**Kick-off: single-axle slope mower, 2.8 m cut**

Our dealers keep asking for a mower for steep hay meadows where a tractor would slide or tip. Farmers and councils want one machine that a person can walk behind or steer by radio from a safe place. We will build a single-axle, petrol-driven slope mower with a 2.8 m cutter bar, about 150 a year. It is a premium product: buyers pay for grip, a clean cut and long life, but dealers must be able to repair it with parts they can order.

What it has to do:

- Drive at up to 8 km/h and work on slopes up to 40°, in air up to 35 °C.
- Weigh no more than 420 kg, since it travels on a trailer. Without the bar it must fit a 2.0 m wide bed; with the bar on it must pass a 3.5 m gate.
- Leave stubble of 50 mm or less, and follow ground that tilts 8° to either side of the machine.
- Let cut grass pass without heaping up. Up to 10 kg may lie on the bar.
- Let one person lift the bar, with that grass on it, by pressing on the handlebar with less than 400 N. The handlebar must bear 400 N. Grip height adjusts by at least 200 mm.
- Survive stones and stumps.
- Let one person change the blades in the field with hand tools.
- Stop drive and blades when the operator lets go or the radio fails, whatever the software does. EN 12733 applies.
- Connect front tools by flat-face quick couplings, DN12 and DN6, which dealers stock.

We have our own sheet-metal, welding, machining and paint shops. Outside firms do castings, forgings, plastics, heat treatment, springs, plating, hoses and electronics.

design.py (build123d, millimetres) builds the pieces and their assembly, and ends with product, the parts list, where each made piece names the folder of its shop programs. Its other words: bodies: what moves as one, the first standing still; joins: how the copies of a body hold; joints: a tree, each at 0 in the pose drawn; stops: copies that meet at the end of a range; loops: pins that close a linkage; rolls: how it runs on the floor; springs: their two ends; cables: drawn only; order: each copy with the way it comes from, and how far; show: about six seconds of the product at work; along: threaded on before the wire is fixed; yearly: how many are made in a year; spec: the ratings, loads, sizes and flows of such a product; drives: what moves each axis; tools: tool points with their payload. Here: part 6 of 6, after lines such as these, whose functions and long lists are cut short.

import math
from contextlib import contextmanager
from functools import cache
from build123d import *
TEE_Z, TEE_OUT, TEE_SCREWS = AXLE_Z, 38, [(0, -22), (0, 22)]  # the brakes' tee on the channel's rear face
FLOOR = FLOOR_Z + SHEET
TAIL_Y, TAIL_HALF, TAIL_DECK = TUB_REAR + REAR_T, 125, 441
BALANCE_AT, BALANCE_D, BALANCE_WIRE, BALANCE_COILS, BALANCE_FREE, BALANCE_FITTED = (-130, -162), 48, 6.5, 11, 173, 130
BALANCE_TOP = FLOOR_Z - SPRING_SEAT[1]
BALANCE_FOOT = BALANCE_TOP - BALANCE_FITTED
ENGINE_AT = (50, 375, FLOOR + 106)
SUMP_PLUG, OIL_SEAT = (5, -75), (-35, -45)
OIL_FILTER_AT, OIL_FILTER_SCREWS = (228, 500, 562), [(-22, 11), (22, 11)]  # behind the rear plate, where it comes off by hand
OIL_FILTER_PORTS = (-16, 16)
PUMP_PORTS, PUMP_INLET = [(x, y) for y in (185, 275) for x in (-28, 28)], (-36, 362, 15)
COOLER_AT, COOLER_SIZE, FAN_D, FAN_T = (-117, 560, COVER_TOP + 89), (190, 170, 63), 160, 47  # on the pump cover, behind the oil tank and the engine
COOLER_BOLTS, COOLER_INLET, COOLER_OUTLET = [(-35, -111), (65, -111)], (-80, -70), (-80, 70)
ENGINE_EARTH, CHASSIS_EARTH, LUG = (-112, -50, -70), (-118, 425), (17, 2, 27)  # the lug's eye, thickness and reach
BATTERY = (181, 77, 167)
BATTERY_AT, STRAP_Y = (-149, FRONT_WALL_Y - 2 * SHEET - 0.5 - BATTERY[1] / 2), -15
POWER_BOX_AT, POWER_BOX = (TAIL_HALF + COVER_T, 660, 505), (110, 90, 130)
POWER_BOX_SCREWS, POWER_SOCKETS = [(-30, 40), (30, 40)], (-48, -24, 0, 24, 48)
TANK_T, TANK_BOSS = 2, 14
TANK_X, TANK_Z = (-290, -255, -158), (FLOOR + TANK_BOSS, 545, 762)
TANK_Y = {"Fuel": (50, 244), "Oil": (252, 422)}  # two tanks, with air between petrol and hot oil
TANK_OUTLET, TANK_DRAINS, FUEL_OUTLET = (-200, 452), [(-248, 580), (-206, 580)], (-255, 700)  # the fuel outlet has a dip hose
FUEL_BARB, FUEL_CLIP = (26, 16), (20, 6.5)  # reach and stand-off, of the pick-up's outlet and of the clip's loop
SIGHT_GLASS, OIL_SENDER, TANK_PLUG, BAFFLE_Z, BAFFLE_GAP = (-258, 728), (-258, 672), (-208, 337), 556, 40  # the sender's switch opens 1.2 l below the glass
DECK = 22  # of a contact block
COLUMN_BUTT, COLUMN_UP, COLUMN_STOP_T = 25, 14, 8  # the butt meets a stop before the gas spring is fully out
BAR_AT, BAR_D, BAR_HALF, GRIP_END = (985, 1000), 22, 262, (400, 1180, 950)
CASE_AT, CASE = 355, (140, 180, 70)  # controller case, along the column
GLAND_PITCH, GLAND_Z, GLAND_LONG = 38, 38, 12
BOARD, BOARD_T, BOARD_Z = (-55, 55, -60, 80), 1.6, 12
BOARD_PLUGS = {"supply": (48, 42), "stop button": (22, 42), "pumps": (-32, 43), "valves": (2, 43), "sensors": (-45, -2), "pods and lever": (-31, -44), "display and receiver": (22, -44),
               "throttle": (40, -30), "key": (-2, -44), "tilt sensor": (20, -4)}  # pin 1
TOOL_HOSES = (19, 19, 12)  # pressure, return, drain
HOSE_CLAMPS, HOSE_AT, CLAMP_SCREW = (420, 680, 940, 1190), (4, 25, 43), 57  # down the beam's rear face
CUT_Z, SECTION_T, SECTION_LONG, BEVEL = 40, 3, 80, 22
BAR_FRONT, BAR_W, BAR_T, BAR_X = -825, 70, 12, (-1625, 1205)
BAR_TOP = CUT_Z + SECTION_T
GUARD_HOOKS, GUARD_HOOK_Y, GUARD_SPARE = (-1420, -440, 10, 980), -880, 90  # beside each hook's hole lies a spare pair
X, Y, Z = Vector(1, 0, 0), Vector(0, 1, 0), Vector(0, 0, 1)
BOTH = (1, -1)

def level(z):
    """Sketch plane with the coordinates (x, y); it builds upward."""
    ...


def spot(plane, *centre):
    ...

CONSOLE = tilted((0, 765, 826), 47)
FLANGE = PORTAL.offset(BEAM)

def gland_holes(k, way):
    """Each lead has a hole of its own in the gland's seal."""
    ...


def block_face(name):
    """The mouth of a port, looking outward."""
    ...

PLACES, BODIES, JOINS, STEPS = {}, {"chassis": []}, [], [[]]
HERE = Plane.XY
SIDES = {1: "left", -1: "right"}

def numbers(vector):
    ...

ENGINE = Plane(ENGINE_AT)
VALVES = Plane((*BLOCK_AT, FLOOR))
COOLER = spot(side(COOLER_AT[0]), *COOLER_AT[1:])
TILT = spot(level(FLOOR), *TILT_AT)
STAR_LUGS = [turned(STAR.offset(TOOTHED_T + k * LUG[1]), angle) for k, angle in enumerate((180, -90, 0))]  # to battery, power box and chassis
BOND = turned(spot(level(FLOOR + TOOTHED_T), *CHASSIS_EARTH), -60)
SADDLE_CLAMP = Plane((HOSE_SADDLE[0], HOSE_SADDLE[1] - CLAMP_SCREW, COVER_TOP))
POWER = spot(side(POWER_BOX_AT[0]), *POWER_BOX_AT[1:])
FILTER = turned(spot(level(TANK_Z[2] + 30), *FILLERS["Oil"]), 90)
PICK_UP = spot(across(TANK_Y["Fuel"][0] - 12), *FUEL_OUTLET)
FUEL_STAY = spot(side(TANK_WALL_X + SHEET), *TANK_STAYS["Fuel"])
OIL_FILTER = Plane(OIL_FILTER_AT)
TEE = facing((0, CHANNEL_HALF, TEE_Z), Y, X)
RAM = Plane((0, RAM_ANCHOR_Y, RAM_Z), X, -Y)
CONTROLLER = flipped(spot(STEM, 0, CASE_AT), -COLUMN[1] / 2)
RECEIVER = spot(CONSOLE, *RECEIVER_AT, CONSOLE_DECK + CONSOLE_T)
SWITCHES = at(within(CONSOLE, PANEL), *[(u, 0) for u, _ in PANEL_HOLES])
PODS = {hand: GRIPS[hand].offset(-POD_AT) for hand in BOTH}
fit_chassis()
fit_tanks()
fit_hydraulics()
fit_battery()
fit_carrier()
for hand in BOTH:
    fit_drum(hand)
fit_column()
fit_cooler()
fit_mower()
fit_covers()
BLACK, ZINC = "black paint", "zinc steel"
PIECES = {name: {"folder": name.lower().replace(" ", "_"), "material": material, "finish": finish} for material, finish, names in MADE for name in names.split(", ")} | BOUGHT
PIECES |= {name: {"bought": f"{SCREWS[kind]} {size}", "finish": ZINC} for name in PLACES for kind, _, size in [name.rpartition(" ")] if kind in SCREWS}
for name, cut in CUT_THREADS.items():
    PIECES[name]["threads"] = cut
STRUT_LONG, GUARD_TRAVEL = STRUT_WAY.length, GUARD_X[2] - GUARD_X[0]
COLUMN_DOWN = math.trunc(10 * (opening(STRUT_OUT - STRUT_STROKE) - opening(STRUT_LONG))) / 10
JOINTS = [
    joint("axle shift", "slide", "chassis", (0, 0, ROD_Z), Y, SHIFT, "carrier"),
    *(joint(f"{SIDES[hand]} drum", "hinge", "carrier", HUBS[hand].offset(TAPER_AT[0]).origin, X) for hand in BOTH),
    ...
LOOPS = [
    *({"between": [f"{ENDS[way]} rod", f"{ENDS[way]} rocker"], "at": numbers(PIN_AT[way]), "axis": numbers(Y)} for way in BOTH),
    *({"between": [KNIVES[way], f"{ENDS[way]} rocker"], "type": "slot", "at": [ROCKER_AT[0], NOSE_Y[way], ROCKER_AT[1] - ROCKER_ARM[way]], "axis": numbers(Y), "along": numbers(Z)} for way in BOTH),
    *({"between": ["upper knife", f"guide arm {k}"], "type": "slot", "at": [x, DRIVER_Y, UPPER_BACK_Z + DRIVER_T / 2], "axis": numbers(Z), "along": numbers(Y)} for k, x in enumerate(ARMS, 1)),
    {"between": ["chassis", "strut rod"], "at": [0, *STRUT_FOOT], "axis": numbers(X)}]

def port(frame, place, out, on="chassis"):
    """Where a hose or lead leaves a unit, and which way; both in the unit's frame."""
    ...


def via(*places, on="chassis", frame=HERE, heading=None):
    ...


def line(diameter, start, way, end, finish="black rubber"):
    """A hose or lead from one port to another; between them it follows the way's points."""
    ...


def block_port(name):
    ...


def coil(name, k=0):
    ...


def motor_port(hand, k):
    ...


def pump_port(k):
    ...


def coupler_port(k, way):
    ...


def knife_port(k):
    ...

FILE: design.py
def gland(k, way, hole=0):
    """Of the controller case: way 1 looks down the column."""
    x, z = gland_holes(k, way)[hole]
    return port(CONTROLLER, (x, way * (CASE[1] / 2 + GLAND_LONG), z), way * Y, "column")


def tail(k, way, hole, plug):
    """The cores that run on from a gland to a plug on the board."""
    (x, y), (u, z) = BOARD_PLUGS[plug], gland_holes(k, way)[hole]
    on, place, out = gland(k, way, hole)
    inside = via((u, way * (CASE[1] / 2 - 6), z), on=on, frame=CONTROLLER, heading=-out)
    return line(4, (on, place, -out), inside + via((x + (u - x) / 5, y + way * 10, 44), on=on, frame=CONTROLLER), port(CONTROLLER, (x, y, BOARD_Z + BOARD_T + 8), Z, on))


def socket(k):
    return port(POWER, (-POWER_BOX[1] / 2 - 14, POWER_SOCKETS[k], 28), -X)


def tank_port(place, out):
    return port(HERE, (place[0], TANK_Y["Oil"][1] + out, place[1]), Y)


def engine_oil_port(way):
    return port(ENGINE, (104, OIL_SEAT[0] + OIL_FILTER_PORTS[way > 0], OIL_SEAT[1] + 54), Z)


def filter_port(way):
    return port(OIL_FILTER, (OIL_FILTER_PORTS[way > 0], TAIL_Y - OIL_FILTER_AT[1] - 24, 35), -Y)


def terminal(hand, out):
    return port(spot(level(FLOOR), *BATTERY_AT), Vector(hand * (BATTERY[0] / 2 - 12), 24, BATTERY[2] - 8) + out.normalized() * 6, out)


def lug_port(lug):
    return port(lug, (LUG[2], 0, 5), X)


def through_saddle(k):
    """From left to right through the clamp on the pump cover."""
    return via(*((x, HOSE_AT[k], 12) for x in (12, -12)), frame=SADDLE_CLAMP, heading=-X)


ARCHES = [[(140, -300, 745), (112, -420, 768), (118, -492, 690), (195, -451, 571), (311, -361, 514)],
          [(153, -325, 672), (119, -423, 691), (116, -476, 610), (213, -430, 525), (312, -354, 492)],
          [(120, -320, 705), (96, -425, 730), (104, -490, 660), (190, -425, 560), (310, -338, 485)]]
LOOPS_DOWN = [[(1297, -350, 457), (1334, -382, 344), (1361, -382, 228)], [(1287, -338, 438), (1312, -358, 333), (1317, -379, 226)], [(1260, -345, 428), (1290, -335, 305), (1342, -338, 130)]]
DOWN_THE_COLUMN = via((-72, 715, 640), (-72, 690, 585))
TO_THE_WINDOW = via((70, 700, 640), (100, 560, 612), (160, 485, 560), (178, 440, 528))
UNDER_THE_TAIL = via((-72, 715, 640), (-80, 690, 585), (-92, 672, 480), (-48, 640, 402), (-48, 590, 335))

# Oil, with the engine at 3600 rpm
#   Drums: each piston pump and its motor are a closed loop with a cross-line relief; 175 bar give 460 N m, and the controller holds the swash at 8 km/h.
#   Gear and charge pump draw 37 l/min through a bore of 23, at 1.5 m/s.
#   The gear pump gives 26 l/min, relieved at 180 bar. The flow regulator sends 2 l/min to the shift valve (40 mm/s), which passes them to the tank in its middle position.
#   The other 24 l/min go to the tank through the open knife valve; when its coil shuts it, they turn the knife motor at 930 rpm, with 52 N m at 150 bar.
#   They return through cooler and filter. The fan draws 380 m3/h through a core of 160 x 160 x 63, for 70 W/K: 3.5 kW of losses keep the oil 50 K above the air.
#   Above 90 C, or when the level falls, the controller stops the knives and warns on the display.
#   The brake valve opens the spring brakes with charge pressure; when its coil is dead it drains them by a hose of their own, with no back pressure.
HOSES = [
    line(33, tank_port(TANK_OUTLET, TANK_BOSS + 34), via((-226, 622, 488), (-174, 707, 516)), port(ENGINE, Vector(PUMP_INLET) - X * 40, -X)),  # suction
    line(12, port(ENGINE, (-63, 126, 0), -X), via((-78, 483, 518), (-134, 483, 527), (-201, 520, 546), (-238, 504, 568)), tank_port(TANK_DRAINS[0], 36)),  # the pumps' case drain
    line(16, port(ENGINE, (0, 424, -10), Y), via((110, 868, 490), (185, 800, 450), (200, 660, 420), (219, 470, 435)), block_port("pump")),
    line(9, port(ENGINE, (0, 424, 22), Y), via((100, 850, 520), (190, 800, 468), (218, 720, 428), (226, 600, 428), (246, 470, 446)), block_port("charge")),
    line(16, pump_port(1), via((88, 540, 350), (145, 420, 303)), motor_port(1, 0)),
    line(16, pump_port(0), via((34, 540, 325), (120, 420, 258)), motor_port(1, 1)),
    line(16, pump_port(2), via((8, 635, 350), (-100, 480, 302)), motor_port(-1, 1)),
    line(16, pump_port(3), via((62, 632, 315), (-70, 500, 250)), motor_port(-1, 0)),
    line(9, block_port("brake"), via((237, 418, 420), (204, 397, 332), (60, 340, 302)), port(TEE, (0, 0, TEE_OUT + 32), Z, "carrier")),
    *(line(9, port(TEE, (hand * 31, 0, TEE_OUT), hand * X, "carrier"), via((hand * 90, 107, TEE_Z + hand * 14), on="carrier"), motor_port(hand, 2)) for hand in BOTH),
    line(9, block_port("brake drain"), via((248, 446, 424), (228, 518, 436), (192, 552, 492), (143, 524, 593), (70, 502, 602)) + through_saddle(2) + via((-63, 484, 577), (-95, 475, 555), (-146, 490, 553), (-191, 488, 571)),
         tank_port(TANK_DRAINS[1], 36)),
    line(9, block_port("ram out"), via((200, 420, 412), (182, 418, 342), (105, 413, 338)), port(RAM, (40, 0, 62), X)),
    line(9, block_port("ram in"), via((196, 398, 402), (182, 378, 342), (105, 366, 338)), port(RAM, (40, 0, 110), X)),
    line(16, block_port("knife"), via((196, 45, 470), (180, -25, 482)), coupler_port(0, -1)),
    line(16, coupler_port(1, -1), via((182, -68, 428), (240, 15, 440)), block_port("knife return")),
    line(16, block_port("tank"), via((224, 80, 476), (230, 134, 563), (235, 247, 562), (227, 390, 536), (194, 452, 540), (126, 480, 598), (60, 479, 600)) + through_saddle(1), port(COOLER, (*COOLER_INLET, 24), Z)),
    line(16, port(COOLER, (*COOLER_OUTLET, 24), Z), via((-39, 449, 751), (-46, 379, 787), (-89, 331, 805)), port(FILTER, (0, -58, 14), -Y)),
    line(12, coupler_port(2, -1), via((171, -41, 447), (232, 45, 510), (260, 160, 545), (259, 256, 563), (255, 380, 524), (212, 423, 511), (174, 452, 520), (131, 464, 575), (60, 458, 596)) + through_saddle(0)
         + via((-63, 452, 611), (-115, 440, 680), (-150, 441, 750), (-186, 419, 795)), port(FILTER, (54, 0, 14), X)),  # drain
    *(line(d, coupler_port(k, 1), via(*ARCHES[k][:3]) + via(*ARCHES[k][3:], on="portal") + via(*((x + u, HOSE_AT[k], 12) for x in HOSE_CLAMPS for u in (-25, 25)), on="portal", frame=FLANGE, heading=X)
           + via(*LOOPS_DOWN[k], on="portal"), knife_port(k)) for k, d in enumerate(TOOL_HOSES)),
    line(10, engine_oil_port(-1), via((162, 332, 568), (190, 362, 586), (232, 388, 588)), filter_port(1)),  # the engine's oil, to its filter and back
    line(10, engine_oil_port(1), via((168, 362, 556), (200, 390, 580)), filter_port(-1)),
    line(8, port(PICK_UP, (0, -FUEL_BARB[0], FUEL_BARB[1]), -Y), via((-237, 26, 643), (-188, 25, 642), (-159, 38, 658), (-132, 72, 654))
         + via((FUEL_CLIP[0], 8, FUEL_CLIP[1]), (FUEL_CLIP[0], -8, FUEL_CLIP[1]), frame=FUEL_STAY, heading=-Z) + via((-124, 103, 570)), port(ENGINE, (-150, -263, 55), -X)),  # fuel, inboard of the tanks
    line(8, port(HERE, (FUEL_OUTLET[0], TANK_Y["Fuel"][0] + 18, FUEL_OUTLET[1]), Y), via((-238, 125, 640)), port(HERE, (-205, 150, TANK_Z[0] + TANK_T + 2), Z))]  # its dip hose

# Supply rails
#   12 V battery rail, 40 A fuse: battery and the engine's 20 A charging coil, through the starter's stud to the power box.
#   The return is wired: leads of 16 mm2 from battery and power box meet on the engine's bare earth boss, and a third bonds the chassis.
#   The short lead from battery to starter has no fuse, as on any such engine.
#   12 V switched rail, 15 A fuse: to the controller from a relay in the power box; the key switch closes it, by cores that run through the controller's case.
#   12 V coil rail, 7 A at most (two swash coils, three valves): from the switched rail through the stop button, which also grounds the ignition, and then through the hold relay.
#   The key picks what feeds the relay's coil: at walk only the safety lever's own contact, and the receiver has no supply; at radio only the receiver's safety contact.
#   The processor only reads the key's radio contact and both sides of the relay.
#   Without the coil rail the pumps centre, the knives stop and the brakes close, whatever a driver, a lead or the program does.
#   5 V, 0.5 A: the board's regulator, for switch pods, speed sensors, oil sender and the cylinder's sensor; from it 3.3 V for processor and CAN.
# Loads and their leads
#   four swash coils, 1.2 A each (the two drums): low-side drivers 1 to 4, pump leads.
#   knife valve, brake valve and the shift valve's two coils, 1.5 A each: low-side drivers 5 to 8, valve leads.
#   cooler fan, 6.7 A: by its own relay and 10 A fuse in the power box and its thermostat, fan lead.
#   the engine's throttle and choke actuator: powered by the ignition lead, set over CAN by the throttle lead; it idles until a valve or swash coil is asked for.
#   two wheel speed sensors and the cylinder's position sensor: processor inputs, leads under the tail.
#   oil temperature and level: analogue input, sender lead. Tilt sensor, on the chassis: CAN, its own lead.
#   thumb rings (speed and steering) and each pod's four keys on a resistor ladder (knives, axle, engine speed): analogue inputs, pod leads. Display and receiver: CAN, console leads.
LEADS = [
    line(8, terminal(1, Y), via((-102, 67, 555), (-132, 86, 520)), port(ENGINE, (-156, -215, -35), -Y), "red rubber"),
    line(8, terminal(-1, Z * 1.5 - Y + X), via((-200, -6, 595), (-131, 1, 581), (-69, 0, 583), (-48, 21, 574), (-51, 50, 553), (-76, 63, 526), (-112, 70, 470), (-120, 140, 435), (-106, 215, 423), (-72, 265, 427)), lug_port(STAR_LUGS[0])),
    line(8, lug_port(STAR_LUGS[1]), via((-66, 350, 510), (-34, 425, 569), (45, 440, 590), (112, 462, 560), (142, 500, 535)), socket(3)),
    line(6, lug_port(STAR_LUGS[2]), via((-77, 374, 431)), lug_port(BOND)),  # the chassis' bond
    line(8, port(ENGINE, (-135, -100, -35), Y), via((-88, 370, 505), (-35, 412, 580), (50, 428, 598), (112, 463, 572), (152, 504, 560)), socket(4), "red rubber"),
    line(6, port(ENGINE, (-70, 0, 55), Y), via((-8, 404, 577), (50, 414, 584), (111, 446, 555), (140, 490, 500)), socket(1)),  # ignition and starter relay
    line(10, socket(2), via((169, 562, 538), (169, 559, 591), (110, 640, 622)), gland(1, 1)),
    line(5, socket(0), via((175, 570, 475), (150, 548, 560), (110, 525, 625), (20, 520, 660), (-40, 550, 667)), port(COOLER, (0, 0, FAN_T), Z)),  # fan
    line(5, gland(-1, 1, 7), via((-40, 690, 665), (-45, 520, 700), (30, 380, 705)), port(ENGINE, (0, -60, 195), Y)),  # throttle
    *(line(5, gland(-1, 1, k), DOWN_THE_COLUMN + via((-95, y + 8, 545)), port(ENGINE, (-102, y - ENGINE_AT[1], 8), -X)) for k, y in enumerate((537, 579, 627, 669))),
    *(line(5, gland(0, 1, k), TO_THE_WINDOW, coil("Shift valve", k)) for k in (0, 1)),
    line(5, gland(0, 1, 2), TO_THE_WINDOW + via((228, 395, 514)), coil("Brake valve")),
    line(5, gland(0, 1, 3), TO_THE_WINDOW + via((222, 350, 520), (222, 285, 516), heading=-Y), coil("Knife valve")),
    line(5, gland(0, 1, 4), via((-59, 736, 657), (-154, 693, 601), (-228, 601, 611), (-255, 510, 665)), tank_port(OIL_SENDER, 36)),
    line(5, gland(0, 1, 5), via((-62, 715, 640), (-62, 692, 585), (-85, 690, 480), (-78, 715, 428)), port(TILT, (0, -40, 13), -Y)),
    *(line(5, gland(-1, 1, k), UNDER_THE_TAIL + via((hand * 60, 420, 280)), motor_port(hand, 3)) for k, hand in enumerate(BOTH, 4)),
    line(5, gland(-1, 1, 6), UNDER_THE_TAIL + via((-85, 455, 332), (-75, 415, 365)), port(RAM, (-36, 0, 62), -X)),
    *(line(6, gland(k, -1), via((k * 90, 225, -45), (k * 90, 225, 22), on="column", frame=CONSOLE), port(SWITCHES[1 - k], (0, 0, -14 - decks * DECK), -Z, "column"))
      for k, decks in [(1, 1), (-1, 2)]),  # stop button and key
    line(6, gland(1, -1, 1), via((75, 230, -45), (75, 235, 18), (25, 245, 42), on="column", frame=CONSOLE), port(SWITCHES[1], (0, 0, -45), -Z, "column")),
    line(6, gland(-1, -1, 1), via((-75, 215, -45), (-75, 240, 15), (-32, 268, 21), on="column", frame=CONSOLE), port(RECEIVER, (0, 42, 14), Y, "column")),
    *(line(6, gland(hand, -1, 2), via((hand * 120, 985, 950), (hand * 235, 985, 962), on="column"), port(PODS[hand], (0, -18, 0), -Z, "column")) for hand in BOTH),
    *(tail(*ends) for ends in [(1, 1, 0, "supply"), (0, 1, 1, "valves"), (-1, 1, 2, "pumps"), (-1, 1, 4, "sensors"), (-1, 1, 7, "throttle"), (1, -1, 1, "display and receiver"),
                               (-1, -1, 2, "pods and lever"), (1, -1, 0, "stop button"), (-1, -1, 0, "key"), (0, 1, 4, "sensors"), (0, 1, 5, "tilt sensor")])]
HOOKS = [line(d, port(HERE, (x, *a), (0, *out), "portal"), [], port(HERE, (x, *b), (0, *back), "portal"), ZINC) for x in GUARD_HOOKS for d, a, out, b, back in [
    (3, (GUARD_HOOK_Y, 59), (0, 1), (-866, 70), (-1, 0)), (10, (-866, 70), (1, 0), (-820, 70), (-1, 0)), (3, (-820, 70), (1, 0), (BAR_FRONT + BAR_W - 6, BAR_TOP), (-1, 1))]]
CABLES = HOSES + LEADS + HOOKS

product = {
    "name": "Hydrostatic slope mower with portal cutter bar",
    "yearly": 150,
    "pieces": PIECES,
    "bodies": BODIES,
    "joins": JOINS,
    "joints": JOINTS,
    "stops": [{"joint": "column", "at": COLUMN_DOWN, "between": ["Strut tube-1", "Strut rod-1"]}, {"joint": "column", "at": COLUMN_UP, "between": ["Column-1", "Column stop-1"]}],
    "loops": LOOPS,
    "springs": [{"copy": "Balance spring-1", "from": ["portal", [*BALANCE_AT, BALANCE_FOOT]], "to": ["chassis", [*BALANCE_AT, BALANCE_TOP]]}],
    "rolls": {"along": [0, -1, 0], "wheels": [[f"{SIDES[hand]} drum", *(f"Spiked tyre-{k + 1 - hand}" for k in (1, 2))] for hand in BOTH]},
    "drives": [
        *({"joint": f"{SIDES[hand]} drum", "by": [f"Wheel motor-{k}", f"Wheel motor shaft-{k}"], "rated": 460, "peak": 560, "speed": 456, "brake": True} for k, hand in enumerate(BOTH, 1)),
        {"joint": "axle shift", "by": ["Ram barrel-1", "Ram rod-1"], "rated": 5000, "peak": 8000, "speed": 40, "brake": True},
        {"joint": "crank", "by": ["Knife motor-1", "Knife motor shaft-1"], "rated": 52, "peak": 63, "speed": 5580}],
    "tools": [{"on": "Bar back-1", "at": [0, BAR_FRONT - SECTION_LONG, CUT_Z], "payload_kg": 10}],  # the cut grass that lies on the bar
    "cables": CABLES,
    "order": STEPS[0],
    "show": [
        {"move": {"right guard": GUARD_TRAVEL, "portal roll": 0}, "seconds": 0.4},
        {"move": {"left guard": GUARD_TRAVEL, "portal roll": 0}, "seconds": 0.4},
        {"move": {"safety lever": 30, "column": 8, "portal roll": 0}, "seconds": 0.6},
        {"move": {"portal roll": 0, "crank": 720, "engine shaft": 2790, "axle shift": 120}, "seconds": 1.2, "steady": True},
        {"move": {"portal roll": 0, "roll": 1760, "crank": 3240, "engine shaft": 12540}, "seconds": 4, "steady": True},
        {"move": {"portal roll": 0, "crank": 3960, "engine shaft": 15330, "axle shift": 0, "column": 0}, "seconds": 1.2, "steady": True}],
    "spec": {"grams": 330000, "volts": 12,
             "loads": [{"on": "Handlebar-1", "newtons": 400, "way": [0, 0, -1], "at": [0, *BAR_AT]}, {"in": "Valve block-1", "bar": 180}],
             "flows": [{"of": "hydraulic oil", "bar": 10, **{end: numbers(VALVES.from_local_coords(block_face(name).offset(-16).origin)) for end, name in [("in", "knife return"), ("out", "tank")]}}]}}
